**Background**
People recovering from a stroke often cannot open or close one hand. They need many slow, repeated strokes a day, at home and without a therapist. The product is a soft robotic rehabilitation glove for the left hand, with a drive unit on the table beside it. It moves the wearer's fingers and thumb. Planned volume is 20,000 sets a year.

**Goals**
- Drive all five digits both ways. Fingers bend at least 60° at the base knuckle, 70° at the middle joint and 45° at the end joint; the thumb bends 40° and 50°.
- At every driven joint, over the whole range, give at least 0.15 N m closing and 0.12 N m opening.
- Hold 0.1 kg at a fingertip against closing.
- Close the hand in 10 s or less.
- Let the user take any digit out of the exercise by hand.
- Let the healthy hand trigger strokes.
- Run 2 h of exercise on one charge.

**Constraints**
- Hand: 180 to 195 mm long, knuckles about 25 mm apart. Joint axes lie about 6.5 mm under the skin of the back, and 3 mm at the rear of the base knuckles.
- No hard parts on the palm side. Over the fingers, nothing higher than 25 mm above the skin.
- At most 200 g on the hand, leads included, and 500 g for the set.
- Drive unit within 125 x 90 x 55 mm, without leads; IP21.
- Charging from a 5 V, 2 A USB adapter.
- No fault of the drive may put more than 0.5 N m on a joint.
- With the power cut, every digit goes slack within 20 s.
- Duty: three 20-minute sessions a day for a year.

---

## What the hand asks for

Two numbers size the drive: 0.15 N m closing at full bend, where everything elastic pulls back, and 0.12 N m opening at the base knuckle, where the joint lies closest to the back of the hand. The tip load is milder. From the first driven axis to the front of the fingertip cloth is 6.5 x 14.5 + 15 = 109 mm, so 0.1 kg asks 0.98 N x 0.109 m = 0.11 N m.

The wearer's joints are the fingers' only hinges. Whatever lies on the back of a finger must lengthen as the finger curls.

## Pushing and pulling from the back of the finger

| Option | Sized at the brief's limits | Result |
|---|---|---|
| Cables | 0.15 N m at a 10 mm lever is 15 N in the palm, plus a second cable to open | Two cables a digit, one of them in the grip |
| Reinforced tube that curls under pressure | Needs a 0.12 N m return spring, which comes off the closing torque | Would have to make 0.27 N m before the spring |
| Bellows on the back | Pressure lengthens it and closes the hand; vacuum shortens it and opens the hand | Chosen |

The bellows has a 17.2 mm crest and an 11 mm root. Its mean bore is 13.6 mm, or 145 mm². At +100 kPa it pushes 14.5 N; at -60 kPa it pulls 8.7 N. Its axis stands 11.5 mm over the cloth, which puts it 20 mm over the joints and 16.5 mm over the first axis.

- **Opening, worst place:** 8.7 N x 16.5 mm = 0.14 N m, at the first bay with the finger straight.
- **Closing, worst place:** a bay bent 40° has its crest drawn in to 16.4 mm, so 13.7 N x 20 mm = 0.27 N m. Folds and cloth take an estimated 0.11 N m, which leaves about 0.165 N m.

A 14 mm crest on the same root gives 113 mm². Vacuum then makes 6.8 N x 16.5 mm = 0.11 N m, which fails. A 20 mm crest with the same clearance over the cloth uses up the whole 25 mm of height.

## A tube that stretches with its strip

Each digit carries one straight tube with a plain land after every four folds. Index, middle and ring finger have seven bays, little finger and thumb six. One tube type, cut to length, serves all five.

The lands are clipped every 14.5 mm to a strip of stretch neoprene. In a 40° bay the strip grows from 14.5 to about 20 mm. A stiff strip would stop the curl.

A curved tube under pressure bows away from the finger. Between two 40° bays at 130 kPa, a clip is lifted with at most 2 x 18.9 N x sin 20° = 13 N. Each clip seat is therefore sewn through the cloth like a button, and a ring clip snaps over tube and seat. Opening ends where the packed folds meet, 0.15 mm apart when vented.

A cloth pocket holds the fingertip and a separate band holds the finger behind it. The slit between them lets the palm side fold. Two helper straps rise between the fingers.

## One hose, five hand valves

| Air supply | Consequence |
|---|---|
| Valves in the table unit, five hoses | 6.5 x 3.5 mm silicone hose weighs about 27 g/m; four more of 0.55 m add 59 g, and the user has five plugs to sort with one good hand |
| One hose, distributor and hand valves on the glove | One hose to plug in, and each lever shows which digit is off; chosen |

Each valve is a quarter-turn taper plug, drawn into its seat by an O-ring. A plain shut-off would trap the digit's air, cut it off from the relief valve and keep it stiff after a power cut until the user opened it. The plug therefore has a T-shaped airway and the body a 1.7 mm port: a digit shut to the pump is open to the room, and its 0.22 / 5 = 0.044 L of air leaves in an estimated 1 s. The pump side closes before the port opens. The valves ride on the short tubes between manifold and root caps, so they have no brackets but can be knocked about.

The manifold box stands on two hollow feet sewn to the wrap. Its halves close 6.1 mm holes on the 6.5 mm tubes, so a tug reaches the box before the barb. The hose plug has two O-rings and two snap arms, estimated to let go at 19 N, to be tested.

## Pump, pressure and power

A bought 3.7 V diaphragm pump gives 3 L/min free flow, 150 kPa and -65 kPa. Two three-way solenoid valves swap its inlet and outlet between glove and room. A relief valve opens at 130 kPa, which caps the joint torque at 18.9 N x 20 mm = 0.38 N m.

Five digits take about 0.22 L a closing: 4.4 s at free flow, longer as pressure builds.

The pump draws 3.3 W, and both coils add 1.5 W during closing only. That averages about 4 W. A 2,400 mAh cell holds 8.9 Wh, or 2.2 h when new, before the control board takes its share. Charging at 0.3 A takes at least 8 h.

The tub carries pump and cell in saddles under cable ties, with a wall between them. Two narrow foam rings leave the motor's can bare to the air that enters through the floor and leaves high in the back wall. An O-ring round the panel carrier stops drips on the sunk top.

## Pieces at 20,000 sets a year

| Pieces | Material | Process and what it asks |
|---|---|---|
| Bellows, 5 | TPU | Bought, blow moulded straight, cut to length |
| Clip seats 38, ring clips 38, root and tip caps 5 + 5 | ABS | Injection moulded; 760,000 ring clips a year justify multi-cavity tools |
| Manifold cover, base, distributor and lid | ABS | Injection moulded; drafted walls, lid welded ultrasonically |
| Valve bodies 5, hose plug | Acetal | Injection moulded; side or end pins form the airways |
| Valve levers and collars, 5 + 5 | PP | Injection moulded; two side pins form the lever's T-shaped airway |
| Tub, panel carrier, air socket | ABS | Injection moulded; slides for the tub's ports and vents |
| Top panel | PC | Die cut |
| Wrap, tabs, bands, straps | Neoprene fabric | Die cut |
| Tip panels, pockets | Neoprene fabric | Stretched over a last and trimmed |
| Finger strips, hook tape | Fabric | Bought tape, cut to length |
| Control board | FR4 | Two-layer board |

Pump, solenoids, relief valve, cell, tubes, O-rings, connectors, stop switch and screws are bought.

## Sewing first, air second

1. Sew the manifold base, strips, pockets, bands, seats and straps to the wrap while needles can still reach.
2. Lay each tube in its seats, bond the caps in and test for leaks; then snap the clips on.
3. Put each valve together with its lever open, the lever's dot toward the digit and the body's port on the left as one looks toward the digit; with lever or body half a turn round, it would leak. Join tubes, valves and distributor, push the hose on, and close the box with two screws from below, with the soft wrap folded away from them.
4. Fill the tub, tie pump and cell down, plug in the leads and close it with four screws from below.

The leads have loops, so the carrier and board lift out far enough to reach the plugs. A damaged bellows comes off by unsnapping its clips; no seam is opened.

## Verdict on each target

| Target | Verdict |
|---|---|
| Finger bends 60/70/45°, thumb 40/50° | Met: at least 70/80/50° and 45/60° |
| Closing 0.15 N m | Not shown yet: 0.165 at full bend takes 100 kPa and rests on estimated stiffness; fold and cloth stiffness and the pressure at the end of a stroke to be tested, and the stroke lengthened within its 10 s if torque is short |
| Opening 0.12 N m | Not shown yet: 0.14 at the first bay with 60 kPa of vacuum, but just under 0.12 with 50; the relief valve's bleed must be set against the pump's flow curve, and that the pump reaches 60 kPa within a stroke is to be tested |
| 0.1 kg at a fingertip | Met by calculation: 0.11 N m needed, 0.165 available at 100 kPa |
| Closing in 10 s | To be tested; 4.4 s at free flow |
| Any digit taken out by hand | Met: one valve each |
| Healthy-hand trigger | Met: corded switch on a 3.5 mm jack |
| 2 h on a charge | Not shown yet: 2.2 h with a new cell leaves out the control board's draw and ageing; measure the draw, and fit a cell of higher capacity if an aged one falls short |
| Soft palm, 25 mm height | Met: cloth only in the palm; 22.2 mm over the skin |
| 200 g on the hand, 500 g in all | Met by estimate: 170 and 440 g; to be weighed |
| Unit 125 x 90 x 55 mm | Met: 110 x 80 x 47.5 mm over rocker and feet |
| Hands of 180 to 195 mm, knuckles 25 mm apart | To be tested on hands; the finger rows start 25 to 27 mm apart |
| IP21 | To be tested |
| 5 V, 2 A adapter | Met: 1.6 A at most |
| 0.5 N m in a drive fault | Met: 0.38 N m at the relief setting; 0.44 N m at the pump's 150 kPa if the relief valve sticks |
| Slack within 20 s of power loss | To be tested: a digit whose valve is shut is already open to the room; from the others, vacuum bleeds off in an estimated 15 s |
| One year's duty | To be tested: at two 4.5 s strokes a cycle, up to 146,000 cycles |

The port to the room gives each hand valve one more edge to seal. Before release, the valves must be tested for leaks under vacuum, both open and shut.

Two weak spots stay open. Strokes are timed, with no pressure sensor: their times must be set from pressures measured at the glove, or a sensor added. There is no vacuum relief, and the working vacuum is only 5 kPa short of the pump's limit, so small leaks cost opening force; if 60 kPa can't be held, the pump must be changed for one with a deeper vacuum.

design.py (build123d, millimetres) builds the pieces and their assembly, and ends with product, the parts list, where each made piece names the folder of its shop programs. Its other words: bodies: what moves as one, the first standing still; joins: how the copies of a body hold; joints: a tree, each at 0 in the pose drawn; stops: copies that meet at the end of a range; cables: drawn only; order: each copy with the way it comes from, and how far; show: about six seconds of the product at work; stands: false if it is held, hung or bolted down; mounted: what a wall, door or bench holds; slings: cloth or cord fast to two bodies; bends: pressed aside as the other moves; yearly: how many are made in a year; spec: the ratings, loads, sizes and flows of such a product; drives: what moves each axis; tools: tool points with their payload. Part 1 of 2:

FILE: design.py
"""Pneumatic rehabilitation glove, left hand, with its tabletop pump unit."""

import functools
import math
from bisect import bisect

from build123d import *


# ---------------------------------------------------------------- sizes: the worn glove
# The hand's frame: X toward the finger tips, Y toward the little finger, Z out of the back of the hand.
HAND_AT, HAND_TURN = (153.5, -93, 140.5), (20.5, 12, -130)  # roll, pitch, yaw
CLOTH = 2  # neoprene faced with stretch knit
TAPE = 1  # hook tape

# Bellows: one straight blown tube to a digit, alike on all five, with a land for a clip after each bay of four folds
AXIS_H, PITCH, FOLDS, LAND_R = 11.5, 14.5, 4, 5.5  # its axis above the cloth; from clip to clip when it is vented
BAY_WALL, BOND = 0.5, 0.05  # TPU, 85 Shore A
FOLD_GAP = 0.15  # between packed crests: they meet 1.2 degrees a bay past straight, which ends the opening stroke
# A digit bends about the wearer's joints, so far under the cloth's top: tube and cloth lengthen together, by 30 mm along the cloth in a fist
JOINT_DEPTH, KNUCKLE_DEPTH = 8.5, 5
# The states in which air holds a bay: bend, crest radius, depth of its axis of bending. Vented, every bay is Packed.
BAYS = {"Packed": (0, 8.6, JOINT_DEPTH), "Knuckle": (18, 8.4, KNUCKLE_DEPTH), "Half": (18, 8.4, JOINT_DEPTH), "Full": (40, 8.2, JOINT_DEPTH)}

# Clips and caps: a seat is sewn on like a button, the tube is laid in it, and the clip snaps over both
CLIP_W, CLIP_L, CLIP_BORE_R = 17.4, 6, LAND_R - 0.04
SEAT_W, SEAT_H, SEAT_WALL = 14.4, 9, 1.5
CATCH, CATCH_H = 0.5, 2  # the hooks on a clip's legs, and the shoulder that they catch under
BUTTON_HOLE, BUTTON_PITCH = 1.6, 5
TIP_CAP_L, ROOT_CAP_L, CAP_WALL, CAP_STEP, SPIGOT_L = 3.5, 6, 1.5, 0.4, 5

# Digits: bays from the root out; the range of each bay's bend (None: it lies on a bone); root x, y, z; roll, pitch, yaw
FINGER_BENDS = (("knuckle 1", 35), ("knuckle 2", 35), ("middle 1", 40), ("middle 2", 40), ("end 1", 25), ("end 2", 25), None)
RING_BENDS = (*FINGER_BENDS[:4], ("end 1", 40), ("end 2", 25), ("end 3", 40))
LITTLE_BENDS = (*FINGER_BENDS[:4], ("end 1", 40), ("end 2", 40))
THUMB_BENDS = (None, ("base 1", 22.5), ("base 2", 22.5), ("end 1", 30), ("end 2", 30), None)
DIGITS = {
    "index": (7 * ("Packed",), FINGER_BENDS, (1, -38.5, -3), (0, 14, -3.5)),
    "middle": (("Knuckle", *6 * ["Packed"]), FINGER_BENDS, (6, -13.4, -0.6), (0, 3.5, -0.5)),
    "ring": (("Knuckle", "Half", "Full", "Full", "Full", "Half", "Packed"), RING_BENDS, (1.5, 13.4, -0.8), (-2, -3, -1)),
    "little": (("Knuckle", "Half", "Full", "Full", "Full", "Packed"), LITTLE_BENDS, (-3.5, 39, -4.8), (0, -3, 7)),
    "thumb": (6 * ("Packed",), THUMB_BENDS, None, None),
}
THUMB_AT, THUMB_SWING, THUMB_ROLL = (-31, -14), 74, 8  # x and z of its root on the wrap's side; its angle down from X; its roll

# Cloth of the digits
PANEL_W, THUMB_W, TAB_W = 24, 34, 20
HEM, SHOULDER_R = 6, 5  # a strip hangs so far down each side of its digit, round this radius
OVERHANG, THUMB_OVERHANG, NOSE_L = 15, 14, 19  # cloth beyond the last clip's middle; its rounded nose, which starts a little behind that
POCKET_DEPTH, THUMB_DEPTH = 14, 18  # under the hem
POCKET_BAYS = {"index": 2, "middle": 2, "ring": 1, "little": 1, "thumb": 2}  # each pocket is cut for the straight digit
BAND_L = 12.5  # the loop behind a pocket's slit
OVERLOCK_D, BINDING_D = 1.6, 3

# Wrap. Its outer faces: direction round the hand (0 the back, 90 the little finger's side), distance at x = 0, taper toward the wrist
PALM, THUMB_SIDE, BACK, SHOULDER, OUTER_SIDE = (180, 53, 12), (270, 55, 13), (-5, -1.9, -14), (12, -3.6, -14), (74, 45.5, 12)
WRAP_FACES, WRAP_RADII = (PALM, THUMB_SIDE, BACK, SHOULDER, OUTER_SIDE, PALM), (17, 16, 50, 17, 15)
CUFF_X = -86
# Edges of cloth: place along the faces (0 to 1 the first face, 1 to 2 the bend after it, and so on), front x, back x
WRAP_EDGES = [(k, x, CUFF_X) for k, x in ((0, -52), (1, -52), (1.6, -46), (2.1, -26), (3, -8), (4, -3), (5.5, 2), (7, -1), (7.6, 4), (9, -7), (9.6, -15), (10.2, -40), (11, -52))]
WRAP_ENDS = (16, 15)  # length of the two ends under the wrist
KNUCKLE_PANEL = ((4.1, 5), (4.5, 6), (5, 7), (5.5, 7), (6, 8), (6.5, 10), (6.8, 13), (7, 15), (7.2, 14), (7.4, 11), (7.6, 5))  # place, and width in front of the wrap
ZIGZAG, THREAD_D = (7.05, 7.58, 9, 1.3), 0.5  # the seam between them: from, to, stitches, half its width

# Hand valves and tubes
TUBE_D, TUBE_BORE = 6.5, 3.5
BARB_D, BARB_LIP, BARB_L, AIRWAY = 4.4, 0.2, 7, 2.5
BARREL_D, BARREL_DOWN, BARREL_UP, VALVE_REACH = 10, 4.5, 7, 12
PLUG_D, PLUG_TAPER = 5.6, 5  # a greased taper seat
ROOM_PORT_D = 1.7  # opens a shut digit to the room; so narrow that the pump side closes first
ORING, SQUEEZE = (4.5, 1.5), 0.2  # bore and cord
LEVER_L, LEVER_W, LEVER_H, HUB_D = 20, 4, 4, 10  # neighbours clear each other when both are shut
# place and turn (roll, pitch, yaw) in the hand's frame; lever angle: 0 open, 90 shut to the pump and open to the room
VALVES = {
    "index": ((-39.5, -35.4, 23.6), (0, 31.5, -9), 90),
    "middle": ((-38.3, -14.4, 21.2), (0, 24.5, 1), 90),
    "ring": ((-38.8, 8.5, 17.5), (-8, 15, 15), 0),
    "little": ((-41.5, 29, 12.2), (-15, 16, 25), 0),
}
THUMB_VALVE_X = -35  # in line behind the thumb's root cap

# Manifold box
BOX_AT, BOX_TURN = (-82, -8, 34), (-16, 20, 2)
BOX_W, BOX_L, BOX_H, BOX_WALL = 81, 44, 15, 1.6
BOX_BACK_W, BOX_FRONT_W, BOX_PAD_L, BOX_BOW = 69, 66, 15, 4
BOX_LEAN, BASE_LEAN, BOX_RIM = 8, 3, 1.6
FRONT_PORTS, BACK_PORTS = {"index": -25, "middle": -8.5, "ring": 8.5, "little": 25}, {"thumb": -25, "hose": 25}
GALLERY = (9, 58, 8, 1.5)  # length, width, height, wall
PORT_D = TUBE_D - 0.4  # the two halves grip each tube
BOX_SCREW_Y = 34.5  # two screws from below
BOX_BOSS = (11, 0.5, 6)  # the flat boss on each end of the cover: length, how far it stands out, height
BOX_FEET, BOX_FOOT = ((BACK, -13), (SHOULDER, 16)), (9, 16, 13)  # two hollow feet, sewn to the wrap like buttons: the face under each and its y; their x, length and width

# ---------------------------------------------------------------- sizes: the pump unit, on the table at the origin
TUB_L, TUB_H, TUB_R, TUB_LEAN, RIM_R = 110, 46, 25, 2.4, 0.6
TUB_W, WALL = 76, 2
FOOT_H, FOOT_D, FEET = 1.5, 8, [(x, y) for x in (-35, 35) for y in (-22, 22)]
RIM_Z, FLOOR_Z = FOOT_H + TUB_H, FOOT_H + WALL
PANEL_T, PANEL_SUNK, PLAY = 1, 1.8, 0.25
RIM_T = 1.3  # the wall above the ledge on which the carrier lies
CARRIER_TOP = RIM_Z - PANEL_SUNK - PANEL_T
CARRIER_Z = CARRIER_TOP - WALL
SEAL_D, SEAL_ROOM = 1.5, 1.9  # an O-ring round the carrier, in a rebate that the panel roofs, keeps spills in the sunk top
LEDGE_Z = CARRIER_TOP - SEAL_ROOM - 1.3
POSTS, POST_Z = [(x, y) for x in (-45, 45) for y in (-10, 10)], 32  # case screws from below
SCREW_D, PILOT_D, CLEAR_D, HEAD_ROOM = 2.2, 1.7, 2.5, 4.8  # thread-forming screws ST2.2
# Air comes in through the floor, under the motor and the buzzer, and leaves high in the back wall
VENT, VENTS = (9, 1.6), [(x, y) for x in (29, 33, 37) for y in (-7, 7)] + [(x, y) for x in (-29, -25, -21, -17, -6, -2, 2, 6) for y in (-2, 10)]
WALL_VENTS, WALL_VENT_Z = (7, 11, 15, 19, 23, 27), 33
STOP_AT, STOP_CUTOUT = (-15, 26), (13.5, 8.5)  # x and z of the stop switch in the back wall, and the cutout of a KCD11 rocker
CHARGE_X, MIRROR_X = -4, 24  # 5.5 x 2.1 barrel socket and 3.5 mm jack
STICKER, STICKER_R = (39, 11, 0.2, 16), 0.6  # width, height, thickness, height of its middle; corners

# Control board and what the panel shows
BOARD_Z, BOARD_T, BOARD_L, BOARD_FRONT, BOARD_BACK = 35.3, 1.6, 81, -34.5, 17
BOARD_TOP = BOARD_Z + BOARD_T
BARREL_JACK, MIRROR_JACK = (9, 11, 6.5), (8.2, 12.3, 7)  # width, height, and axis from the board: DC-005 and SJ1-3533NG
CHARGE_Z, MIRROR_Z = BOARD_Z - BARREL_JACK[2], BOARD_Z - MIRROR_JACK[2]
JACK_L, JACK_Y = 14, BOARD_FRONT + 0.2
BUZZER_AT, BUZZER_PINS = (33, -8), 5  # under the board, over the vents
BOARD_SCREWS = ((-17, -29), (10, -29), (3, 12.5), (35, 12.5))
DIGIT_AT, DIGIT_PITCH, SEGMENT = (-14, 1), 9.6, (6, 1.8)
SEGMENTS = {name: (DIGIT_AT[0] + i * DIGIT_PITCH / 2, DIGIT_AT[1] + j * DIGIT_PITCH / 2, 90 * abs(i))
            for name, (i, j) in zip("ABCDEFG", ((0, 2), (1, 1), (1, -1), (0, -2), (-1, -1), (-1, 1), (0, 0)))}
LAMPS = {"charge": (-3.5, 3), "mode": (-3.5, -3)}
KEYS, KEY_D = ((7, 0), (19.5, 0), (32, 0)), 8  # mode, start and pause, level
# JST PH side-entry sockets: middle of the mouth, the way it faces, poles
LEFT_MOUTH, BACK_MOUTH = 0.8 - BOARD_L / 2, BOARD_BACK - 0.8
SOCKETS = {"pump": ((LEFT_MOUTH, -1.2), 180, 2), "suction": ((-25.8, BACK_MOUTH), 90, 2), "pressure": ((24, BACK_MOUTH), 90, 2), "stop": ((-35.2, BACK_MOUTH), 90, 2),
           "cell": ((LEFT_MOUTH, -19), 180, 3)}
PH_PITCH, PH_DEPTH, PH_H = 2, 6, 5.5

# Pump, cell, solenoid valves and air socket
PUMP_AT, MOTOR_D, MOTOR_L, HEAD_D, HEAD_L = (-39, 4.2, 19.1), 24.4, 31, 27, 21
SLEEVE, FOAM_SQUEEZE = (5, 2), 0.3  # two narrow rings of foam leave the motor's can bare between them: width, thickness
NOZZLE_D, NOZZLE_L, PUMP_PORTS = 3.4, 4.5, {"outlet": -6, "inlet": 6}
CELL_D, CELL_L, CELL_BAY, TROUGH = 18.6, 70, 72, 0.8  # a protected 18650; between its end stops; how deep it lies in the floor
CELL_AT = (0, -23.8, FLOOR_Z - TROUGH + CELL_D / 2)
# Pump and cell are each strapped into two saddles by cable ties, which pass through the floor: axis, radius, width and height of the saddles, their x
CRADLES = {"Pump": (PUMP_AT, MOTOR_D / 2 + SLEEVE[1] * (1 - FOAM_SQUEEZE), 20, 6, (-35, -11.5)), "Cell": (CELL_AT, CELL_D / 2, 12, 3, (-24, 14))}
TIE_W, TIE_T, TIE_HEAD = 2.5, 1, (4.4, 4.4, 3.4)
PARTITION = (-37, 14, -12.4, 24)  # the wall between pump and cell: from x, to x, y, top
PAD, PAD_T, PAD_R = (14, 9), 1, 1  # foam tape under each solenoid valve, and between the mirror socket and the cell
AIR_Y, SOLENOID = 26.3, (22, 12, 13, 7)  # length, width, height, length of its head
AIR_Z = FLOOR_Z + PAD_T + SOLENOID[2] / 2
AIR_SOCKET_D, AIR_NOSE_D, AIR_BORE = 11.5, 9.8, 7.2
SOLENOID_X = AIR_SOCKET_D / 2 + 2 * NOZZLE_L + 0.5 + SOLENOID[0] / 2
LINE_D, LINE_BORE = 5, 2.5
GRIP_D, GRIP_L, PLUG_NOSE_L = 10, 11, 8
# Two arms of the plug snap into windows of the back wall: 8 N to push in, 19 N to pull out, against 4 N of air
ARM_Y, ARM_T, ARM_W, ARM_ROOT, ARM_BARB = 7.2, 1.5, 4, 7.5, 0.5  # inner face, thickness, width, root from the plug's shoulder, barb
HOSE_WAY = ((229, 2, 202), (238, 22, 180), (242, 32, 148), (241, 34, 121), (244, 35, 93), (243, 39, 71), (232, 51, 62), (220, 72, 62), (205, 98, 45), (182, 118, 20),
            (145, 126, 5.2), (100, 122, 4.4), (66, 114, 6), (42, 104, 20), (16, 91, 19), (2, 73, 13))


# ---------------------------------------------------------------- frames
def pose(at, turn):
    return Pos(*at) * Rot(Z=turn[2]) * Rot(Y=turn[1]) * Rot(X=turn[0])


def point(frame, x=0, y=0, z=0):
    return (frame * Pos(x, y, z)).position


def way(frame, x=0, y=0, z=0):
    return (point(frame, x, y, z) - frame.position).normalized()


def along_bay(kind, share):
    """The frame on the cloth, so far through a bay's folds, seen from the clip before it."""
    if not BAYS[kind][0]:
        return Pos(CLIP_L / 2 + (PITCH - CLIP_L) * share, 0, 0)
    r = bay_radius(kind)
    return Pos(CLIP_L / 2, 0, -r) * Rot(Y=BAYS[kind][0] * share) * Pos(0, 0, r)


def bay_radius(kind):
    bend, _, depth = BAYS[kind]
    return (PITCH - CLIP_L) / 2 / math.tan(math.radians(bend / 2)) + depth


def bay_length(kind, height):
    """Along the folds, at a height above the cloth."""
    return (bay_radius(kind) + height) * math.radians(BAYS[kind][0]) if BAYS[kind][0] else PITCH - CLIP_L


def next_clip(kind):
    return along_bay(kind, 1) * Pos(CLIP_L / 2, 0, 0)


def chain(first, kinds):
    frames = [first]
    for kind in kinds:
        frames.append(frames[-1] * next_clip(kind))
    return frames


def face_of(face, lift=0):
    """Unit normal and distance of one of the wrap's faces, lifted outward."""
    turn, distance, taper = face
    n = Vector(-math.tan(math.radians(taper)), math.sin(math.radians(turn)), math.cos(math.radians(turn)))
    return n.normalized(), distance / n.length + lift


def thumb_root():
    n, d = face_of(THUMB_SIDE, CLOTH + TAB_W / 2 * math.sin(math.radians(THUMB_ROLL)) - 0.2)
    x, z = THUMB_AT
    return Plane((x, (d - n.X * x - n.Z * z) / n.Y, z), x_dir=Vector(0, 0, 1).cross(n), z_dir=n).location * Rot(Z=-THUMB_SWING) * Rot(X=THUMB_ROLL)


HAND = pose(HAND_AT, HAND_TURN)
BOX = HAND * pose(BOX_AT, BOX_TURN)
CLIPS = {name: chain(HAND * (pose(at, turn) if at else thumb_root()), kinds) for name, (kinds, _, at, turn) in DIGITS.items()}
VALVE_AT = {name: HAND * pose(at, turn) for name, (at, turn, _) in VALVES.items()} | {"thumb": CLIPS["thumb"][0] * Pos(THUMB_VALVE_X, 0, AXIS_H)}
LEVER_AT = {name: VALVES[name][2] if name in VALVES else 90 for name in DIGITS}


# ---------------------------------------------------------------- bellows, clips and caps
# The tube is bought in one length and drawn bay by bay as it stands, so that each bay can bend
FOLD_R = ((PITCH - CLIP_L) / FOLDS - FOLD_GAP - BAY_WALL) / 2  # of the wall's middle, round each crest and root
BORE_R = LAND_R - BAY_WALL
ON_AXIS = Pos(0, 0, AXIS_H)


def bay_rim(frame, x, r):
    return Edge.make_circle(r, Plane(point(frame, x), x_dir=way(frame, z=1), z_dir=way(frame, 1)))


def bay_skin(kind, side):
    """Faces and end rims of a bay's outside (1) or inside (-1): a round at each root and crest, the flanks between them, and the land under the next clip."""
    low, high = LAND_R - BAY_WALL / 2 + FOLD_R, BAYS[kind][1] - BAY_WALL / 2 - FOLD_R
    step = bay_length(kind, AXIS_H) / (2 * FOLDS)
    flank = math.atan2(high - low, step) + math.asin(2 * FOLD_R / math.hypot(step, high - low))
    rounds, rims = [], []
    for k in range(2 * FOLDS + 1):
        frame, (centre, out) = along_bay(kind, k / (2 * FOLDS)) * ON_AXIS, (high, 1) if k % 2 else (low, -1)
        r, first, final = FOLD_R + out * side * BAY_WALL / 2, -flank * (k > 0), flank * (k < 2 * FOLDS)
        arc = [(r * math.sin(a), centre + out * r * math.cos(a)) for a in (first, (first + final) / 2, final)]
        rounds.append(Face.revolve(Edge.make_three_point_arc(*(point(frame, x, 0, z) for x, z in arc)), 360, Axis(frame.position, way(frame, 1))))
        rims += [bay_rim(frame, *arc[0]), bay_rim(frame, *arc[-1])]
    rims.append(bay_rim(next_clip(kind) * ON_AXIS, CLIP_L / 2, LAND_R if side > 0 else BORE_R))
    return rounds + [Face.make_surface_from_curves(a, b) for a, b in zip(rims[1::2], rims[2::2])], (rims[0], rims[-1])


@functools.cache
def make_bay(kind):
    (outside, outer_rims), (inside, inner_rims) = bay_skin(kind, 1), bay_skin(kind, -1)
    ends = [Face(Wire([outer]), [Wire([inner])]) for outer, inner in zip(outer_rims, inner_rims)]
    with BuildPart() as bay:
        add(Solid(Shell(outside + inside + ends)).fix())
    return bay.part


def make_neck():
    """The tube's first land."""
    with BuildPart() as neck:
        with BuildSketch(Plane.YZ.offset(-CLIP_L / 2)):
            with Locations((0, AXIS_H)):
                Circle(LAND_R)
                Circle(BORE_R, mode=Mode.SUBTRACT)
        extrude(amount=CLIP_L)
    return neck.part


@functools.cache
def arch(less=0):
    with BuildSketch() as outline:
        with Locations((0, AXIS_H)):
            Circle(CLIP_W / 2 - less)
        Rectangle(CLIP_W - 2 * less, AXIS_H, align=(Align.CENTER, Align.MIN))
        fillet(outline.vertices().group_by(Axis.Y)[0], 0.5)
    return outline.sketch


def barb_outline(start, length=BARB_L, d=BARB_D, lip=BARB_LIP, sign=1):
    """Half section of a hose barb along X, from its root to its nose."""
    return [(start + sign * x, r) for x, r in ((0, d / 2), (length - 3.4, d / 2), (length - 3, d / 2 + lip), (length, d / 2 - 0.25))]


@functools.cache
def make_clip_seat():
    """Open from above, so that the needle of a button sewer reaches its two holes."""
    with BuildPart() as seat:
        with BuildSketch(Plane.XY.offset(CATCH_H)):
            Rectangle(CLIP_L, SEAT_W)
        extrude(amount=SEAT_H - CATCH_H, taper=0.6)
        chamfer(seat.faces().sort_by(Axis.Z)[-1].edges().filter_by(Axis.X), CATCH)
        with BuildSketch():
            Rectangle(CLIP_L, SEAT_W - 2 * CATCH - 0.2)
        extrude(amount=CATCH_H)
        with BuildSketch(Plane.XY.offset(SEAT_WALL)):
            RectangleRounded(CLIP_L - 2 * SEAT_WALL, SEAT_W - 2 * SEAT_WALL - 2 * CATCH, 0.5)
        extrude(amount=SEAT_H, taper=-0.6, mode=Mode.SUBTRACT)
        with Locations(ON_AXIS):
            Cylinder(CLIP_BORE_R, 2 * CLIP_L, rotation=(0, 90, 0), mode=Mode.SUBTRACT)
        with GridLocations(0, BUTTON_PITCH, 1, 2):
            Cylinder(BUTTON_HOLE / 2, 4 * SEAT_WALL, mode=Mode.SUBTRACT)
    return seat.part


@functools.cache
def make_ring_clip():
    """The folds on each side keep it in place along the tube."""
    leg = SEAT_W / 2 + 0.1
    inside = [(CLIP_BORE_R, AXIS_H), (CLIP_BORE_R, SEAT_H + 0.5), (CLIP_BORE_R + 0.4, SEAT_H + 0.1), (leg, SEAT_H + 0.1),
              (leg, CATCH_H - 0.05), (leg - CATCH - 0.1, CATCH_H - 0.05), (leg - CATCH - 0.1, CATCH_H - 0.55), (leg + 0.2, 0)]
    with BuildPart() as clip:
        with BuildSketch(Plane.YZ):
            add(arch())
        extrude(amount=CLIP_L / 2, both=True)
        chamfer([e for f in clip.faces().filter_by(Axis.X) for e in f.outer_wire().edges()], 0.3)
        with BuildSketch(Plane.YZ):
            Polygon(*inside[::-1], *[(-y, z) for y, z in inside], align=None)
            with Locations((0, AXIS_H)):
                Circle(CLIP_BORE_R)
        extrude(amount=CLIP_L, both=True, mode=Mode.SUBTRACT)
    return clip.part


def cap(sign, length, less):
    """A shell that stands against an end clip, toward sign. Its spigot is bonded in the tube's land, under that clip."""
    mouth = Plane.YZ.offset(sign * CLIP_L / 2)
    floor, nose = sign * (CLIP_L / 2 + length - CAP_WALL), sign * (CLIP_L / 2 - SPIGOT_L)
    outer, inner = BORE_R - BOND, BORE_R - BOND - 1.2
    with BuildPart() as shell:
        with BuildSketch(mouth):
            add(arch(less))
        extrude(amount=sign * length, taper=0.6)
        chamfer(shell.faces().sort_by(Axis.X)[-(sign > 0)].edges(), 0.3)
        with BuildSketch(mouth):
            add(arch(less))
            offset(amount=-1.2)
        extrude(amount=sign * (length - CAP_WALL), taper=0.6, mode=Mode.SUBTRACT)
        with BuildSketch(Plane.XY.offset(AXIS_H)):
            Polygon((floor, inner - 0.1), (floor, outer + 0.05), (nose + sign, outer - 0.05), (nose, outer - 0.55), (nose, inner), align=None)
        revolve(axis=Axis(ON_AXIS.position, (1, 0, 0)))
    return shell.part


@functools.cache
def make_tip_cap():
    return cap(1, TIP_CAP_L, 0)


ROOT_BACK = -CLIP_L / 2 - ROOT_CAP_L


@functools.cache
def make_root_cap():
    shell = cap(-1, ROOT_CAP_L, CAP_STEP)
    with BuildPart() as root:
        add(shell)
        with BuildSketch(Plane.XY.offset(AXIS_H)):
            Polygon((ROOT_BACK, 0), *barb_outline(ROOT_BACK, sign=-1), (ROOT_BACK - BARB_L, 0), align=None)
        revolve(axis=Axis(ON_AXIS.position, (1, 0, 0)))
        with BuildSketch(Plane.YZ.offset(ROOT_BACK - BARB_L)):
            with Locations((0, AXIS_H)):
                Circle(AIRWAY / 2 - 0.2)
        extrude(amount=BARB_L + CAP_WALL + 1, taper=-0.5, mode=Mode.SUBTRACT)
    return root.part


# ---------------------------------------------------------------- cloth of the digits
# The strip along each digit is one length of stretch tape, from its tab to its tip panel, with the seats sewn on at one pitch.
# Like the tube it is drawn bay by bay, as it is stretched
def along_cloth(section, kind, before=0):
    """Cloth of one section under a bay, from so far before its first clip's middle to its second's."""
    start, middle, end = (along_bay(kind, share).position for share in (0, 0.5, 1))
    with BuildPart() as cloth:
        with BuildLine():
            if BAYS[kind][0]:
                Line((-before, 0, 0), start)
                ThreePointArc(start, middle, end)
                Line(end, next_clip(kind).position)
            else:
                Line((-before, 0, 0), (PITCH, 0, 0))
        with BuildSketch(Plane.YZ.offset(-before)):
            add(section)
        sweep()
    return cloth.part


@functools.cache
def make_tab(kind):
    with BuildSketch() as section:
        Rectangle(TAB_W, CLOTH, align=(Align.CENTER, Align.MAX))
    return along_cloth(section.sketch, kind, -ROOT_BACK)


@functools.cache
def make_panel(kind, width):
    with BuildSketch() as section:
        with Locations((0, -HEM)):
            RectangleRounded(width, 2 * HEM, SHOULDER_R)
            RectangleRounded(width - 2 * CLOTH, 2 * (HEM - CLOTH), SHOULDER_R - CLOTH, mode=Mode.SUBTRACT)
            Rectangle(2 * width, 2 * HEM, align=(Align.CENTER, Align.MAX), mode=Mode.SUBTRACT)
    return along_cloth(section.sketch, kind)


def tip_of(name):
    """A digit's width, the cloth beyond its last clip, and the depth of its pocket."""
    return (THUMB_W, THUMB_OVERHANG, THUMB_DEPTH) if name == "thumb" else (PANEL_W, OVERHANG, POCKET_DEPTH)


def tip_outline(name, bays, shrink, start):
    """A digit's last bays and its nose from above, less a wall."""
    width, overhang, _ = tip_of(name)
    shoulder = bays * PITCH + overhang - NOSE_L
    with BuildSketch() as outline:
        with Locations((shoulder, 0)):
            Ellipse(NOSE_L - shrink, width / 2 - shrink)
            Rectangle(2 * NOSE_L, 2 * width, align=(Align.MAX, Align.CENTER), mode=Mode.SUBTRACT)
            Rectangle(shoulder - start, width - 2 * shrink, align=(Align.MAX, Align.CENTER))
    return outline.sketch


def tip_last(name, shrink=0, start=0):
    """The form of a tip panel, back downward, less a wall."""
    outline = tip_outline(name, 1, shrink, start)
    with BuildPart() as form:
        extrude(outline, amount=HEM - shrink, dir=(0, 0, -1))
        fillet(form.faces().sort_by(Axis.Z)[0].edges().sort_by(Axis.X)[1:], SHOULDER_R - shrink)
    return form.part


@functools.cache
def make_tip_panel(name):
    """Hangs from its hem at z = 0."""
    outside, inside = tip_last(name), tip_last(name, CLOTH, -1)
    with BuildPart() as panel:
        add(outside)
        add(inside, mode=Mode.SUBTRACT)
    return panel.part


def last(name, shrink=0, start=0):
    """The boat-shaped form of a pocket, whole, less a wall."""
    width, _, depth = tip_of(name)
    outline = tip_outline(name, POCKET_BAYS[name], shrink, start)
    with BuildPart() as form:
        with BuildSketch():
            add(outline)
            split(bisect_by=Plane.XZ, keep=Keep.BOTTOM)
        revolve(axis=Axis.X)
    return form.part.transform_geometry(Matrix([[1, 0, 0, 0], [0, 1, 0, 0], [0, 0, (depth - shrink) / (width / 2 - shrink), 0], [0, 0, 0, 1]]))


@functools.cache
def make_pocket(name):
    """Hangs from its rim at z = 0."""
    outside, inside = last(name), last(name, CLOTH, -1)
    with BuildPart() as pocket:
        add(outside)
        add(inside, mode=Mode.SUBTRACT)
        split(bisect_by=Plane.XY.offset(-0.01), keep=Keep.BOTTOM)
    return pocket.part


@functools.cache
def make_band(name):
    """The loop of the pocket behind its slit."""
    width, _, depth = tip_of(name)
    with BuildPart() as band:
        with BuildSketch(Plane.YZ):
            for less, mode in ((0, Mode.ADD), (CLOTH, Mode.SUBTRACT)):
                SlotOverall(2 * (depth - less), width - 2 * less, rotation=90, mode=mode)
            Rectangle(2 * width, 2 * depth, align=(Align.CENTER, Align.MIN), mode=Mode.SUBTRACT)
        extrude(amount=BAND_L)
    return band.part


def draped(rows, thickness=CLOTH):
    """Cloth through straight lines across it: rows of (front point, back point, normal) on its middle surface."""
    half, runs = thickness / 2, [0]
    for (a0, b0, _), (a1, b1, _) in zip(rows, rows[1:]):
        runs.append(runs[-1] + (a1 - a0).length + (b1 - b0).length)
    corners = [(a + n * half, b + n * half, b - n * half, a - n * half) for a, b, n in rows]
    rails = [Edge.make_spline(list(points), parameters=runs) for points in zip(*corners)]
    sides = [Face.make_surface_from_curves(rails[k - 1], rails[k]) for k in range(4)]
    return Solid(Shell(sides + [Face(Wire.make_polygon(corners[k])) for k in (0, -1)])).fix()


# ---------------------------------------------------------------- wrap and straps
class Drape:
    """Cloth that lies on a row of flat faces and rolls from each to the next: lifts from the wrap's outside to the cloth's middle, ends before the first roll and after the last."""

    def __init__(self, faces, radii, lifts, ends):
        planes = [face_of(face, lift) for face, lift in zip(faces, lifts)]
        self.rolls = []
        for (n0, d0), (n1, d1), r in zip(planes, planes[1:], radii):
            axis, det = n1.cross(n0), n0.Y * n1.Z - n0.Z * n1.Y
            centre = Vector(0, ((d0 - r) * n1.Z - (d1 - r) * n0.Z) / det, (n0.Y * (d1 - r) - n1.Y * (d0 - r)) / det)
            self.rolls.append((centre, axis / axis.X, n0, n1, r, n0.get_angle(n1)))
        self.ends, self.keys = ends, [0]
        for k in range(2 * len(faces) - 1):
            steps = [self.at(k + i / 8, CUFF_X / 2) for i in range(9)]
            self.keys.append(self.keys[-1] + sum((b - a).length for a, b in zip(steps, steps[1:])))

    def line(self, key):
        """The straight line across the cloth at a place: its point at x = 0, its way for a unit of x, and the normal."""
        k = min(int(key), 2 * len(self.rolls))
        share = key - k
        if k % 2:
            centre, axis, n0, n1, r, angle = self.rolls[k // 2]
            n = (n0 * math.sin(math.radians(angle * (1 - share))) + n1 * math.sin(math.radians(angle * share))).normalized()
            p = centre + n * r
            return p - axis * p.X, axis, n
        if k in (0, 2 * len(self.rolls)):
            p, axis, n = self.line(k - 1e-9 if k else 1)
            p += n.cross(axis).normalized() * (self.ends[1] * share if k else self.ends[0] * (share - 1))
            return p - axis * p.X, axis, n
        (p0, axis0, n), (p1, axis1, _) = self.line(k - 1e-9), self.line(k + 1)
        return p0 + (p1 - p0) * share, axis0 + (axis1 - axis0) * share, n

    def at(self, key, x):
        p, axis, _ = self.line(key)
        return p + axis * x

    def run(self, key):
        k = min(int(key), len(self.keys) - 2)
        return self.keys[k] + (self.keys[k + 1] - self.keys[k]) * (key - k)

    def key(self, run):
        k = min(max(bisect(self.keys, run) - 1, 0), len(self.keys) - 2)
        return k + (run - self.keys[k]) / (self.keys[k + 1] - self.keys[k])

    def rows(self, edges, rounded=(0, 0), step=2):
        """Lines across a panel with smooth edges through the given ones; rounded: the length of the round at each end."""
        runs = [self.run(edge[0]) for edge in edges]
        start, end = runs[0] + rounded[0], runs[-1] - rounded[1]
        count, quarter = round((end - start) / step), [math.radians(a) for a in (18, 36, 54, 72)]
        places = [(start - rounded[0] * math.sin(a), math.cos(a)) for a in quarter[::-1] if rounded[0]]
        places += [(start + (end - start) * k / count, 1) for k in range(count + 1)]
        places += [(end + rounded[1] * math.sin(a), math.cos(a)) for a in quarter if rounded[1]]
        rows = []
        for run, share in places:
            front, back = (smooth(runs, [edge[i] for edge in edges], run) for i in (1, 2))
            p, axis, n = self.line(self.key(run))
            rows.append((*(p + axis * ((front + back) / 2 + side * share * (front - back) / 2) for side in (1, -1)), n))
        return rows


def smooth(xs, ys, x):
    """The value at x of a curve through the points that never overshoots them."""
    rates = [(y1 - y0) / (x1 - x0) for x0, x1, y0, y1 in zip(xs, xs[1:], ys, ys[1:])]
    slopes = [rates[0], *(2 * a * b / (a + b) if a * b > 0 else 0 for a, b in zip(rates, rates[1:])), rates[-1]]
    k = min(max(bisect(xs, x) - 1, 0), len(xs) - 2)
    h = xs[k + 1] - xs[k]
    t = (x - xs[k]) / h
    return (1 + 2 * t) * (1 - t) ** 2 * ys[k] + t * (1 - t) ** 2 * h * slopes[k] + t * t * (3 - 2 * t) * ys[k + 1] + t * t * (t - 1) * h * slopes[k + 1]


WRAP = Drape(WRAP_FACES, WRAP_RADII, 6 * [-CLOTH / 2], WRAP_ENDS)


def wrap_front(key):
    return smooth([WRAP.run(edge[0]) for edge in WRAP_EDGES], [edge[1] for edge in WRAP_EDGES], WRAP.run(key))


SEWN, HOOKED, UNDER = CLOTH / 2, TAPE + CLOTH / 2, TAPE / 2  # lifts of a layer sewn on, one on hook tape, and the tape
STRAP_ROLL = WRAP_RADII[3] + CLOTH + TAPE
# name: how it lies, its edges, its rounded ends
DRAPES = {
    "Wrap": (WRAP, WRAP_EDGES, (0, 0)),
    "Knuckle panel": (WRAP, [(key, wrap_front(key) + width, wrap_front(key) - 0.1) for key, width in KNUCKLE_PANEL], (0, 0)),
    "Little strap": (Drape((SHOULDER, OUTER_SIDE), (STRAP_ROLL,), (HOOKED, HOOKED), (14, 4)), ((0, -23, -41), (1, -21, -39), (2, -17, -34), (3, -15.5, -32.5)), (8, 0)),
    "Index strap": (Drape((SHOULDER, OUTER_SIDE, (168, 72, 17)), (STRAP_ROLL, 22), (HOOKED, HOOKED + 2.5, 0), (12, 2)),
                    ((0, -42, -60), (1, -47, -65), (2, -55, -73), (3, -54, -75), (3.6, -40, -62), (4, -32, -52), (5, -31, -50.5)), (8, 0)),
    "Thumb strap": (Drape((OUTER_SIDE, PALM), (WRAP_RADII[4] + CLOTH,), (HOOKED, SEWN), (13, 48)),
                    ((0, -37, -52), (1, -37, -53), (2, -41, -59), (3, -49, -68)), (7, 0)),
    "Wrist flap": (Drape((OUTER_SIDE, PALM), (WRAP_RADII[4] + CLOTH,), (HOOKED, SEWN), (17, 38)),
                   ((0, -72, -85), (1, -71, -85), (3, -70, -85)), (7, 0)),
}
# The two helper straps hook onto the back of the hand, run under the palm and rise between two fingers, in front of the webs.
# They narrow there, and are sewn in under the knuckle panel. Corners: place, radius, skew of the roll, width
FREE_RUNS = {
    "Little strap": (((-19, 58, -43), 17, 2, 16), ((-11, 27, -62), 50, -45, 10), ((42, 27.5, -37), 8, 10, 6), ((40, 27.5, -20), 6, -13, 6), ((3, 27.5, -13.4), 0, 0, 9)),
    "Index strap": (((-30, 4, -63), 30, -12, 16), ((42, -26.5, -36), 8, -24, 6), ((40, -26.5, -20), 6, 4, 6), ((13, -26.5, -14), 12, -2, 6), ((5, -26.5, -8.6), 8, 2, 8), ((-3, -26.5, -6.5), 0, 0, 9)),
}


def free_run(row, corners):
    """Rows and rolls of a strap that runs on from a row, straight from corner to corner."""
    front, back, n = row
    here, across, rows, rolls = (front + back) / 2, (front - back) / 2, [], []
    for (at, r, skew, width), (then, *_) in zip(corners, (*corners[1:], corners[-1])):
        corner = Vector(at) - n * (Vector(at) - here).dot(n)
        way_in = (corner - here).normalized()
        way_out = (Vector(then) - corner).normalized() if r else way_in
        axis = way_in.cross(n) * math.cos(math.radians(skew)) + way_in * math.sin(math.radians(skew))
        square_in, square_out = (v - axis * v.dot(axis) for v in (way_in, way_out))
        ahead, first = square_in.normalized(), n
        angle = math.atan2(-square_out.dot(n), square_out.dot(ahead))
        reach, bulge = r * abs(math.tan(angle / 2)), math.copysign(r, angle)
        start, end, centre = corner - way_in * reach / square_in.length, corner + way_out * reach / square_out.length, corner - ahead * reach - n * bulge
        half_in, half_out = (width / 2 / v.length for v in (square_in, square_out))
        count = math.ceil((start - here).length / 3)
        for share in (k / count for k in range(1, count + 1)):
            middle, half = here + (start - here) * share, across + (axis * half_in - across) * share
            rows.append((middle + half, middle - half, n))
        if r:
            count = math.ceil(abs(angle) * max(r / 2, 5))
            for share in (k / count for k in range(1, count + 1)):
                n = first * math.cos(angle * share) + ahead * math.sin(angle * share)
                here = centre + n * bulge + axis * ((start - corner) * (1 - share) ** 2 + (end - corner) * share ** 2).dot(axis)
                across = axis * (half_in + (half_out - half_in) * share)
                rows.append((here + across, here - across, n))
            rolls.append((r, math.degrees(angle)))
    return rows, rolls


def cloth_rows(name):
    """Rows across a wrap or strap, and the radius and angle of each of its rolls."""
    drape, edges, rounded = DRAPES[name]
    rows = drape.rows(edges, rounded)
    more, rolls = free_run(rows[-1], FREE_RUNS[name]) if name in FREE_RUNS else ([], [])
    return rows + more, [roll[-2:] for roll in drape.rolls] + rolls


# Hook tape under the free ends: how it lies, its edges
HOOKS = {
    "Little hook": (Drape((SHOULDER, OUTER_SIDE), (WRAP_RADII[3] + CLOTH / 2 + UNDER,), (UNDER, UNDER), (10, 1)), ((0, -25, -37), (1.6, -22, -34))),
    "Index hook": (Drape((SHOULDER, OUTER_SIDE), (WRAP_RADII[3] + CLOTH / 2 + UNDER,), (UNDER, UNDER), (9, 1)), ((0, -46, -58), (1.3, -52, -64))),
    "Thumb hook": (Drape((OUTER_SIDE, PALM), (WRAP_RADII[4] + CLOTH / 2 + UNDER,), (UNDER, UNDER), (9, 1)), ((0, -39.5, -50.5), (1, -39, -51), (1.6, -41, -54))),
    "Wrist hook": (Drape((OUTER_SIDE, PALM), (WRAP_RADII[4] + CLOTH / 2 + UNDER,), (UNDER, UNDER), (12, 1)), ((0, -73.5, -83.5), (1.6, -72.5, -83.5))),
}


@functools.cache
def make_drape(name):
    with BuildPart() as cloth:
        add(draped(cloth_rows(name)[0]))
    return cloth.part


@functools.cache
def make_hook_tape(name):
    drape, edges = HOOKS[name]
    with BuildPart() as tape:
        add(draped(drape.rows(edges), TAPE))
    return tape.part


# ---------------------------------------------------------------- hand valves
def seat_r(z):
    return PLUG_D / 2 + z * math.tan(math.radians(PLUG_TAPER))


LUG, LUG_TURN = (2.4, 2.4), 45  # width of the lever's two stop lugs and their depth in the barrel
SEAT_TRAVEL = 0.9  # under the hub and the lugs, so that the taper always seats first


@functools.cache
def make_valve_body():
    with BuildPart() as body:
        with BuildSketch(Plane.XZ):
            Polygon((0, -BARREL_DOWN), (BARREL_D / 2 - 0.15, -BARREL_DOWN), (BARREL_D / 2, 0), (BARREL_D / 2 - 0.15, BARREL_UP), (0, BARREL_UP), align=None)
        revolve(axis=Axis.Z)
        for sign in (-1, 1):
            with BuildSketch():
                Polygon((0, 0), (0, BARB_D / 2), *barb_outline(sign * (VALVE_REACH - BARB_L), sign=sign)[1:], (sign * VALVE_REACH, 0), align=None)
            revolve(axis=Axis.X)
        with Locations((0, 0, -BARREL_DOWN)):
            Cone(seat_r(-BARREL_DOWN), seat_r(BARREL_UP), BARREL_DOWN + BARREL_UP, align=(Align.CENTER, Align.CENTER, Align.MIN), mode=Mode.SUBTRACT)
        with BuildSketch(Plane.YZ):
            Circle(AIRWAY / 2 - 0.2)
        extrude(amount=VALVE_REACH, both=True, taper=-0.5, mode=Mode.SUBTRACT)
        with BuildSketch(Plane.XZ):  # the port to the room, toward +Y
            Circle(ROOM_PORT_D / 2)
        extrude(amount=-BARREL_D, taper=-0.5, mode=Mode.SUBTRACT)
        # two quarter turns of the rim are cut down for the lugs: their ends are the stops
        with BuildSketch(Plane.XY.offset(BARREL_UP)):
            for turn in (LUG_TURN, LUG_TURN + 90):
                Rectangle(2 * BARREL_D, LUG[0], rotation=turn)
            for turn in (LUG_TURN, LUG_TURN + 180):
                Rectangle(BARREL_D, BARREL_D, rotation=turn, align=Align.MIN)
        extrude(amount=-LUG[1] - SEAT_TRAVEL, mode=Mode.SUBTRACT)
    return body.part


HUB_Z = BARREL_UP + SEAT_TRAVEL
TAIL, COLLAR_H = (ORING[0], 4), 2  # diameter and length of the plug's tail
SPRING_GAP = ORING[1] * (1 - SQUEEZE)


@functools.cache
def make_valve_lever():
    with BuildPart() as lever:
        with BuildSketch(Plane.XY.offset(HUB_Z)):
            Circle(HUB_D / 2)
            SlotOverall(LEVER_L, LEVER_W)
        extrude(amount=LEVER_H, taper=3)
        with BuildSketch(Plane.XZ):
            Polygon((0, HUB_Z), (seat_r(HUB_Z), HUB_Z), (seat_r(0.6 - BARREL_DOWN), 0.6 - BARREL_DOWN), (TAIL[0] / 2, 0.3 - BARREL_DOWN),
                    (TAIL[0] / 2, -BARREL_DOWN - TAIL[1] + 0.4), (TAIL[0] / 2 - 0.3, -BARREL_DOWN - TAIL[1]), (0, -BARREL_DOWN - TAIL[1]), align=None)
        revolve(axis=Axis.Z)
        with BuildSketch(Plane.XY.offset(HUB_Z)):
            Rectangle(BARREL_D - 0.6, LUG[0], rotation=LUG_TURN)
        extrude(amount=-LUG[1] - SEAT_TRAVEL)
        with BuildSketch(Plane.XY.offset(HUB_Z + LEVER_H)):
            Circle(2)
        extrude(amount=AIRWAY / 2 + 1.5 - HUB_Z - LEVER_H, taper=3, mode=Mode.SUBTRACT)
        with BuildSketch(Plane.XY.offset(-BARREL_DOWN - TAIL[1])):
            Circle(1.1)
        extrude(amount=TAIL[1] + 1.5, taper=1, mode=Mode.SUBTRACT)
        with BuildSketch(Plane.YZ.offset(-PLUG_D)):
            Circle(AIRWAY / 2 - 0.25)
        extrude(amount=2 * PLUG_D, taper=-0.5, mode=Mode.SUBTRACT)
        with BuildSketch(Plane.XZ):  # the stem of the T, toward -Y: it meets the digit's side when the valve is shut
            Circle(ROOM_PORT_D / 2)
        extrude(amount=PLUG_D, taper=-0.5, mode=Mode.SUBTRACT)
        with BuildSketch(Plane.XY.offset(HUB_Z + LEVER_H)):  # a dot on the end that points to the digit when the valve is open
            with Locations((LEVER_L / 2 - 2, 0)):
                Circle(0.8)
        extrude(amount=-0.5, mode=Mode.SUBTRACT)
    return lever.part


@functools.cache
def make_valve_collar():
    """Pushed up the plug's tail until the O-ring over it is squeezed, and welded there by a hot tip round the tail's end: the ring draws the taper into its seat with about 30 N."""
    with BuildPart() as collar:
        with BuildSketch(Plane.XY.offset(-BARREL_DOWN - SPRING_GAP)):
            Circle(BARREL_D / 2 - 0.6)
            Circle(TAIL[0] / 2 + 0.02, mode=Mode.SUBTRACT)
        extrude(amount=-COLLAR_H)
    return collar.part


# ---------------------------------------------------------------- manifold box
@functools.cache
def box_outline(less=0):
    back, front = -BOX_L / 2, BOX_L / 2
    side = [(back, BOX_BACK_W / 2), (-BOX_PAD_L / 2, BOX_W / 2), (BOX_PAD_L / 2, BOX_W / 2), (front - BOX_BOW, BOX_FRONT_W / 2)]
    with BuildSketch() as outline:
        with BuildLine():
            Polyline(*side[::-1], *[(x, -y) for x, y in side])
            ThreePointArc((side[-1][0], -side[-1][1]), (front, 0), side[-1])
        make_face()
        fillet(outline.vertices(), 5)
        if less:
            offset(amount=-less)
    return outline.sketch


def box_shell(side):
    """Half of the box, open at z = 0, with half of each tube's hole in its rim."""
    lean = BOX_LEAN if side > 0 else BASE_LEAN
    outside, inside = box_outline(), box_outline(BOX_WALL)
    with BuildPart() as shell:
        with BuildSketch():
            add(outside)
        extrude(amount=side * BOX_H / 2, taper=lean)
        fillet(shell.faces().sort_by(Axis.Z)[-(side > 0)].edges(), 0.8)
        if side > 0:
            with BuildSketch():
                Rectangle(BOX_BOSS[0], BOX_W + 2 * BOX_BOSS[1])
            extrude(amount=BOX_BOSS[2], taper=lean)
        with BuildSketch():
            add(inside)
        extrude(amount=side * (BOX_H / 2 - BOX_WALL), taper=lean, mode=Mode.SUBTRACT)
        for sign, ports in ((1, FRONT_PORTS), (-1, BACK_PORTS)):
            with BuildSketch(Plane.YZ):
                with Locations(*[(y, 0) for y in ports.values()]):
                    Circle(PORT_D / 2)
            extrude(amount=sign * BOX_L, mode=Mode.SUBTRACT)
    return shell.part


BOX_FLOOR = BOX_H / 2 - BOX_WALL
BOX_SEAT_Z = -1.6


@functools.cache
def make_box_cover():
    shell, field = box_shell(1), box_outline(BOX_RIM + 1.6)
    with BuildPart() as cover:
        add(shell)
        with BuildSketch(Plane.XY.offset(BOX_H / 2)):
            add(field)
        extrude(amount=-0.3, mode=Mode.SUBTRACT)
        with BuildSketch():
            with Locations((0, BOX_SCREW_Y), (0, -BOX_SCREW_Y)):
                Circle(SCREW_D)
        extrude(amount=BOX_FLOOR + 0.1, taper=-1)
        with BuildSketch():
            with Locations((0, BOX_SCREW_Y), (0, -BOX_SCREW_Y)):
                Circle(PILOT_D / 2)
        extrude(amount=BOX_FLOOR, mode=Mode.SUBTRACT)
        with BuildPart(mode=Mode.PRIVATE) as forks:  # they hold the distributor down and in its place
            with BuildSketch(Plane.XY.offset(BOX_FLOOR + 0.1)):
                with Locations((0, -GALLERY[1] / 3.5), (0, GALLERY[1] / 3.5)):
                    Rectangle(GALLERY[0] + 4, 1)
            extrude(amount=-3)
            Box(GALLERY[0] + PLAY, *GALLERY[1:3], mode=Mode.SUBTRACT)
        add(forks.part)
    return cover.part


def box_foot(face, y, less):
    """A foot of the box from its floor down to a face of the wrap, less a wall."""
    x, length, width = BOX_FOOT
    n, d = face_of(face, less)
    sole = Plane(BOX.inverse() * HAND * Plane(n * d, z_dir=n).location)
    with BuildPart() as foot:
        with BuildSketch(Plane.XY.offset(less - BOX_H / 2)):
            with Locations((x, y)):
                RectangleRounded(length - 2 * less, width - 2 * less, 3 - less)
        extrude(amount=-2 * BOX_H, taper=1)
        split(bisect_by=sole, keep=Keep.TOP)
    return foot.part


@functools.cache
def make_box_base():
    shell, feet, hollows = box_shell(-1), *([box_foot(face, y, less) for face, y in BOX_FEET] for less in (0, BOX_WALL))
    length, width, height, _ = GALLERY
    with BuildPart() as base:
        add(shell)
        add(feet)
        add(hollows, mode=Mode.SUBTRACT)
        with Locations(*[(BOX_FOOT[0], y, -BOX_H) for _, y in BOX_FEET]):
            with GridLocations(BUTTON_PITCH, BUTTON_PITCH, 2, 2):
                Cylinder(BUTTON_HOLE / 2, 2 * BOX_H, mode=Mode.SUBTRACT)
        with BuildSketch():
            with Locations((0, BOX_SCREW_Y), (0, -BOX_SCREW_Y)):
                Circle(HEAD_ROOM / 2 + 1.1)
        extrude(amount=-BOX_FLOOR - 0.1, taper=-1)
        with BuildSketch():  # pilots round the cover's bosses
            with Locations((0, BOX_SCREW_Y), (0, -BOX_SCREW_Y)):
                Circle(HEAD_ROOM / 2 + 1.1)
                Circle(SCREW_D + PLAY / 2, mode=Mode.SUBTRACT)
        extrude(amount=1, taper=5)
        with BuildSketch(Plane.XY.offset(BOX_SEAT_Z)):
            with Locations((0, BOX_SCREW_Y), (0, -BOX_SCREW_Y)):
                Circle(HEAD_ROOM / 2)
        extrude(amount=-BOX_H, taper=-1, mode=Mode.SUBTRACT)
        with Locations((0, BOX_SCREW_Y), (0, -BOX_SCREW_Y)):
            Cylinder(CLEAR_D / 2, BOX_H, mode=Mode.SUBTRACT)
        with BuildSketch(Plane.XY.offset(-BOX_FLOOR)):  # the distributor lies on these
            with GridLocations(0, width - 6, 1, 2):
                Rectangle(length, 1)
        extrude(amount=BOX_FLOOR - height / 2)
    return base.part


GALLERY_LID = 1.5
DIRECTOR = (0.6, 0.4, 35)  # the energy director round the lid, a ridge that melts into the rim under the ultrasonic horn: width, height, lean of its flanks


def gallery_room():
    length, width, height, wall = GALLERY
    with BuildPart() as room:
        with BuildSketch(Plane.XY.offset(height / 2 - GALLERY_LID)):
            RectangleRounded(length - 2 * wall, width - 2 * wall, 0.6)
        extrude(amount=GALLERY_LID + wall - height, taper=1)
    return room.part


@functools.cache
def make_distributor():
    length, width, height, _ = GALLERY
    room = gallery_room()
    with BuildPart() as block:
        with BuildSketch():
            RectangleRounded(length, width, 1.5)
        extrude(amount=height / 2 - GALLERY_LID, taper=1)
        with BuildSketch():
            RectangleRounded(length, width, 1.5)
        extrude(amount=-height / 2, taper=1)
        for sign, ports in ((1, FRONT_PORTS), (-1, BACK_PORTS)):
            for y in ports.values():
                with BuildSketch(Plane((0, y, 0))):
                    Polygon((0, 0), (0, BARB_D / 2), *barb_outline(sign * length / 2, sign=sign)[1:], (sign * (length / 2 + BARB_L), 0), align=None)
                revolve(axis=Axis((0, y, 0), (1, 0, 0)))
        add(room, mode=Mode.SUBTRACT)
        for sign, ports in ((1, FRONT_PORTS), (-1, BACK_PORTS)):
            with BuildSketch(Plane.YZ):
                with Locations(*[(y, 0) for y in ports.values()]):
                    Circle(AIRWAY / 2 - 0.2)
            extrude(amount=sign * (length / 2 + BARB_L), taper=-0.5, mode=Mode.SUBTRACT)
    return block.part

@functools.cache
def make_distributor_lid():
    length, width, height, wall = GALLERY
    seam = Plane.XY.offset(height / 2 - GALLERY_LID)
    with BuildPart() as lid:
        with BuildSketch(seam):
            RectangleRounded(length - 0.1, width - 0.1, 1.5)
        extrude(amount=GALLERY_LID)
        with BuildSketch(seam):  # the step that locates it for welding
            RectangleRounded(length - 2 * wall - 0.1, width - 2 * wall - 0.1, 0.6)
        extrude(amount=-0.7)
        with BuildSketch(seam):
            for side, mode in ((1, Mode.ADD), (-1, Mode.SUBTRACT)):
                RectangleRounded(length - wall + side * DIRECTOR[0], width - wall + side * DIRECTOR[0], 1 + side * DIRECTOR[0] / 2, mode=mode)
        extrude(amount=-DIRECTOR[1], taper=DIRECTOR[2])
    return lid.part


# ---------------------------------------------------------------- tubes
def hose(start, end, through=(), d=TUBE_D, bore=TUBE_BORE, ease=1):
    """Soft tube that runs straight over a barb at each end: start and end are (mouth, way into the tube, straight length)."""
    (a, way_a, grip_a), (b, way_b, grip_b) = start, end
    with BuildPart() as tube:
        with BuildLine():
            Line(a, a + way_a * grip_a)
            Spline(a + way_a * grip_a, *through, b + way_b * grip_b, tangents=(way_a, -way_b), tangent_scalars=(ease, ease) if through else None)
            Line(b + way_b * grip_b, b)
        with BuildSketch(Plane(a, z_dir=way_a)):
            Circle(d / 2)
            Circle(bore / 2, mode=Mode.SUBTRACT)
        sweep()
    return tube.part


def on_barb(frame, x, sign, y=0, z=0, grip=BARB_L):
    return point(frame, x + sign * 0.3, y, z), way(frame, sign), grip


def on_valve(name, sign):
    return on_barb(VALVE_AT[name], sign * (VALVE_REACH - BARB_L), sign)


def on_box(name):
    sign, y = (1, FRONT_PORTS[name]) if name in FRONT_PORTS else (-1, BACK_PORTS[name])
    wall = BOX_L / 2 - (BOX_BOW * (2 * y / BOX_FRONT_W) ** 2 if sign > 0 else 0)
    return on_barb(BOX, sign * GALLERY[0] / 2, sign, y, grip=wall - GALLERY[0] / 2 - 0.8)


THUMB_LOOP = ((-113, -38, 51), (-116, -54, 45), (-98, -59, 40), (-70, -54, 41))  # half circle from the box to the thumb's valve, in the hand's frame


@functools.cache
def make_finger_tube(name):
    return hose(on_barb(CLIPS[name][0], ROOT_BACK, -1, z=AXIS_H), on_valve(name, 1))


@functools.cache
def make_feed_tube(name):
    return hose(on_box(name), on_valve(name, -1), [point(HAND, *p) for p in THUMB_LOOP if name == "thumb"])


# ---------------------------------------------------------------- pump unit: housing
def lean(z):
    """How far the tub's wall stands in from the rim at a height."""
    return (RIM_Z - z) * math.tan(math.radians(TUB_LEAN))


def wall_y(z):
    return TUB_W / 2 - lean(z)


@functools.cache
def tub_outline(less):
    with BuildSketch() as outline:
        RectangleRounded(TUB_L - 2 * less, TUB_W - 2 * less, TUB_R - less)
    return outline.sketch


@functools.cache
def tub_body(less, edge):
    outline = tub_outline(less)
    with BuildPart() as body:
        with BuildSketch(Plane.XY.offset(RIM_Z)):
            add(outline)
        extrude(amount=less - TUB_H, taper=TUB_LEAN)
        fillet(body.faces().sort_by(Axis.Z)[0].edges(), edge)
    return body.part


WALL_HOLES = ((CHARGE_X, CHARGE_Z, 6.5, -1), (MIRROR_X, MIRROR_Z, 8.6, -1), (0, AIR_Z, AIR_NOSE_D + PLAY, 1))  # x, z, diameter, which wall
RIB, STOP_L = 1.2, 7


def back_wall_cuts(start, end):
    """Vents, the stop switch's cutout and the windows for the hose plug's arms, from one y to another."""
    with BuildPart() as cuts:
        with BuildSketch(Plane.XZ.offset(-start)):
            with Locations(*[(x, WALL_VENT_Z) for x in WALL_VENTS]):
                SlotOverall(*VENT, rotation=90)
            with Locations(STOP_AT):
                Rectangle(*STOP_CUTOUT)
            with Locations(*[(s * (ARM_Y + (ARM_T - ARM_BARB - PLAY / 2) / 2), AIR_Z) for s in (-1, 1)]):
                Rectangle(ARM_T + ARM_BARB + PLAY, ARM_W + PLAY)
        extrude(amount=start - end)
    return cuts.part


@functools.cache
def make_tub():
    outside, room, mouth = tub_body(0, 3.2), tub_body(WALL, 1.2), tub_outline(RIM_T)
    floor, cuts = Plane.XY.offset(FLOOR_Z), back_wall_cuts(TUB_W / 2 - 2 * WALL - 0.5, TUB_W / 2)
    with BuildPart() as tub:
        add(outside)
        add(room, mode=Mode.SUBTRACT)
        with BuildSketch(Plane.XY.offset(RIM_Z)):
            add(mouth)
        extrude(amount=LEDGE_Z - RIM_Z, taper=TUB_LEAN, mode=Mode.SUBTRACT)
        fillet(tub.faces().sort_by(Axis.Z)[-1].edges(), RIM_R)
        # saddles of the pump and the cell, with a slot for the tie on each side
        for (_, y, z), r, width, height, places in CRADLES.values():
            with BuildSketch(floor):
                with Locations(*[(x, y) for x in places]):
                    Rectangle(RIB + 0.1, width)
            extrude(amount=height, taper=0.7)
            with Locations((0, y, z)):
                Cylinder(r, CELL_BAY, rotation=(0, 90, 0), mode=Mode.SUBTRACT)
            with BuildSketch(floor):
                with Locations(*[(x, y + side * (width + 2 * TIE_T) / 2) for x in places for side in (-1, 1)]):
                    Rectangle(TIE_W + 0.7, 2 * TIE_T)
            extrude(amount=-WALL, mode=Mode.SUBTRACT)
        start, end, y, top = PARTITION
        with BuildSketch(floor):
            with Locations(((start + end) / 2, y)):
                Rectangle(end - start, RIB + 0.3)
        extrude(amount=top - FLOOR_Z, taper=0.55)
        # end stops of the pump and the cell, edge on
        pump_l = MOTOR_L + HEAD_L
        for x, y, length, height in ((PUMP_AT[0] + pump_l / 2, PUMP_AT[1], pump_l + 4 * PLAY, 7.5), (*CELL_AT[:2], CELL_BAY, 4.5)):
            with BuildSketch(floor):
                with Locations(*[(x + end * (length + STOP_L) / 2, y) for end in (-1, 1)]):
                    Rectangle(STOP_L, RIB + 0.3)
            extrude(amount=height, taper=0.7)
        # stops for the solenoid valves
        with BuildSketch(floor):
            with Locations(*[(s * (SOLENOID_X + e * (SOLENOID[0] + RIB + 0.6) / 2), AIR_Y - 2) for s in (-1, 1) for e in (-1, 1)]):
                Rectangle(RIB, 6)
        extrude(amount=3)
        # screw towers, cored from below
        with BuildSketch(Plane.XY.offset(POST_Z)):
            with Locations(*POSTS):
                Circle(HEAD_ROOM / 2 + 1.3)
        extrude(amount=FLOOR_Z - POST_Z, taper=-0.7)
        with BuildSketch(Plane.XY.offset(POST_Z - WALL)):
            with Locations(*POSTS):
                Circle(HEAD_ROOM / 2)
        extrude(amount=-POST_Z, taper=-0.7, mode=Mode.SUBTRACT)
        with Locations(*[(x, y, POST_Z) for x, y in POSTS]):
            Hole(CLEAR_D / 2, WALL + 1)
        with BuildSketch(floor):
            with Locations(*VENTS):
                SlotOverall(*VENT, rotation=90)
        extrude(amount=-WALL, mode=Mode.SUBTRACT)
        for x, z, d, side in WALL_HOLES:
            with Locations((x, side * (wall_y(z) - WALL / 2), z)):
                Cylinder(d / 2, WALL + 1, rotation=(90, 0, 0), mode=Mode.SUBTRACT)
        add(cuts, mode=Mode.SUBTRACT)
    return tub.part


PANEL_LESS = RIM_T + lean(LEDGE_Z) + PLAY
SEAL_Z = CARRIER_TOP - SEAL_ROOM / 2
REBATE_LESS = RIM_T + lean(SEAL_Z) + SEAL_D * (1 - SQUEEZE)
SKIRT_LESS = REBATE_LESS + 1.4


@functools.cache
def make_carrier():
    flange, plate, inside = (tub_outline(less) for less in (PANEL_LESS, REBATE_LESS, SKIRT_LESS))
    under, mask_h = Plane.XY.offset(CARRIER_Z), CARRIER_Z - BOARD_TOP - 1
    with BuildPart() as carrier:
        with BuildSketch(Plane.XY.offset(LEDGE_Z)):
            add(flange)
        extrude(amount=CARRIER_TOP - SEAL_ROOM - LEDGE_Z)
        with BuildSketch(under):
            add(plate)
        extrude(amount=WALL)
        with BuildSketch(under):
            add(inside)
        extrude(amount=LEDGE_Z - CARRIER_Z, mode=Mode.SUBTRACT)
        for places, z in ((POSTS, POST_Z), (BOARD_SCREWS, BOARD_TOP)):
            with BuildSketch(Plane.XY.offset(z)):
                with Locations(*places):
                    Circle(SCREW_D)
            extrude(amount=CARRIER_Z - z, taper=-0.7)
            with BuildSketch(Plane.XY.offset(z)):
                with Locations(*places):
                    Circle(PILOT_D / 2 + 0.05)
            extrude(amount=min(CARRIER_Z - z, 8.5), taper=0.6, mode=Mode.SUBTRACT)
        # light mask: a chimney over each segment of the digit
        for x, y, turn in SEGMENTS.values():
            with BuildSketch(under):
                with Locations((x, y)):
                    Rectangle(DIGIT_PITCH + SEGMENT[1] + 2.3, SEGMENT[1] + 2.3, rotation=turn)
            extrude(amount=-mask_h, taper=0.7)
        with BuildSketch(Plane.XY.offset(CARRIER_TOP)):
            for x, y, turn in SEGMENTS.values():
                with Locations((x, y)):
                    SlotOverall(*SEGMENT, rotation=turn)
        extrude(amount=-WALL - mask_h, taper=0.7, mode=Mode.SUBTRACT)
        with BuildSketch(under):
            with Locations(*KEYS):
                Circle(KEY_D / 2 + 0.5)
            with Locations(*LAMPS.values()):
                Circle(1.2)
        extrude(amount=WALL, mode=Mode.SUBTRACT)
    return carrier.part
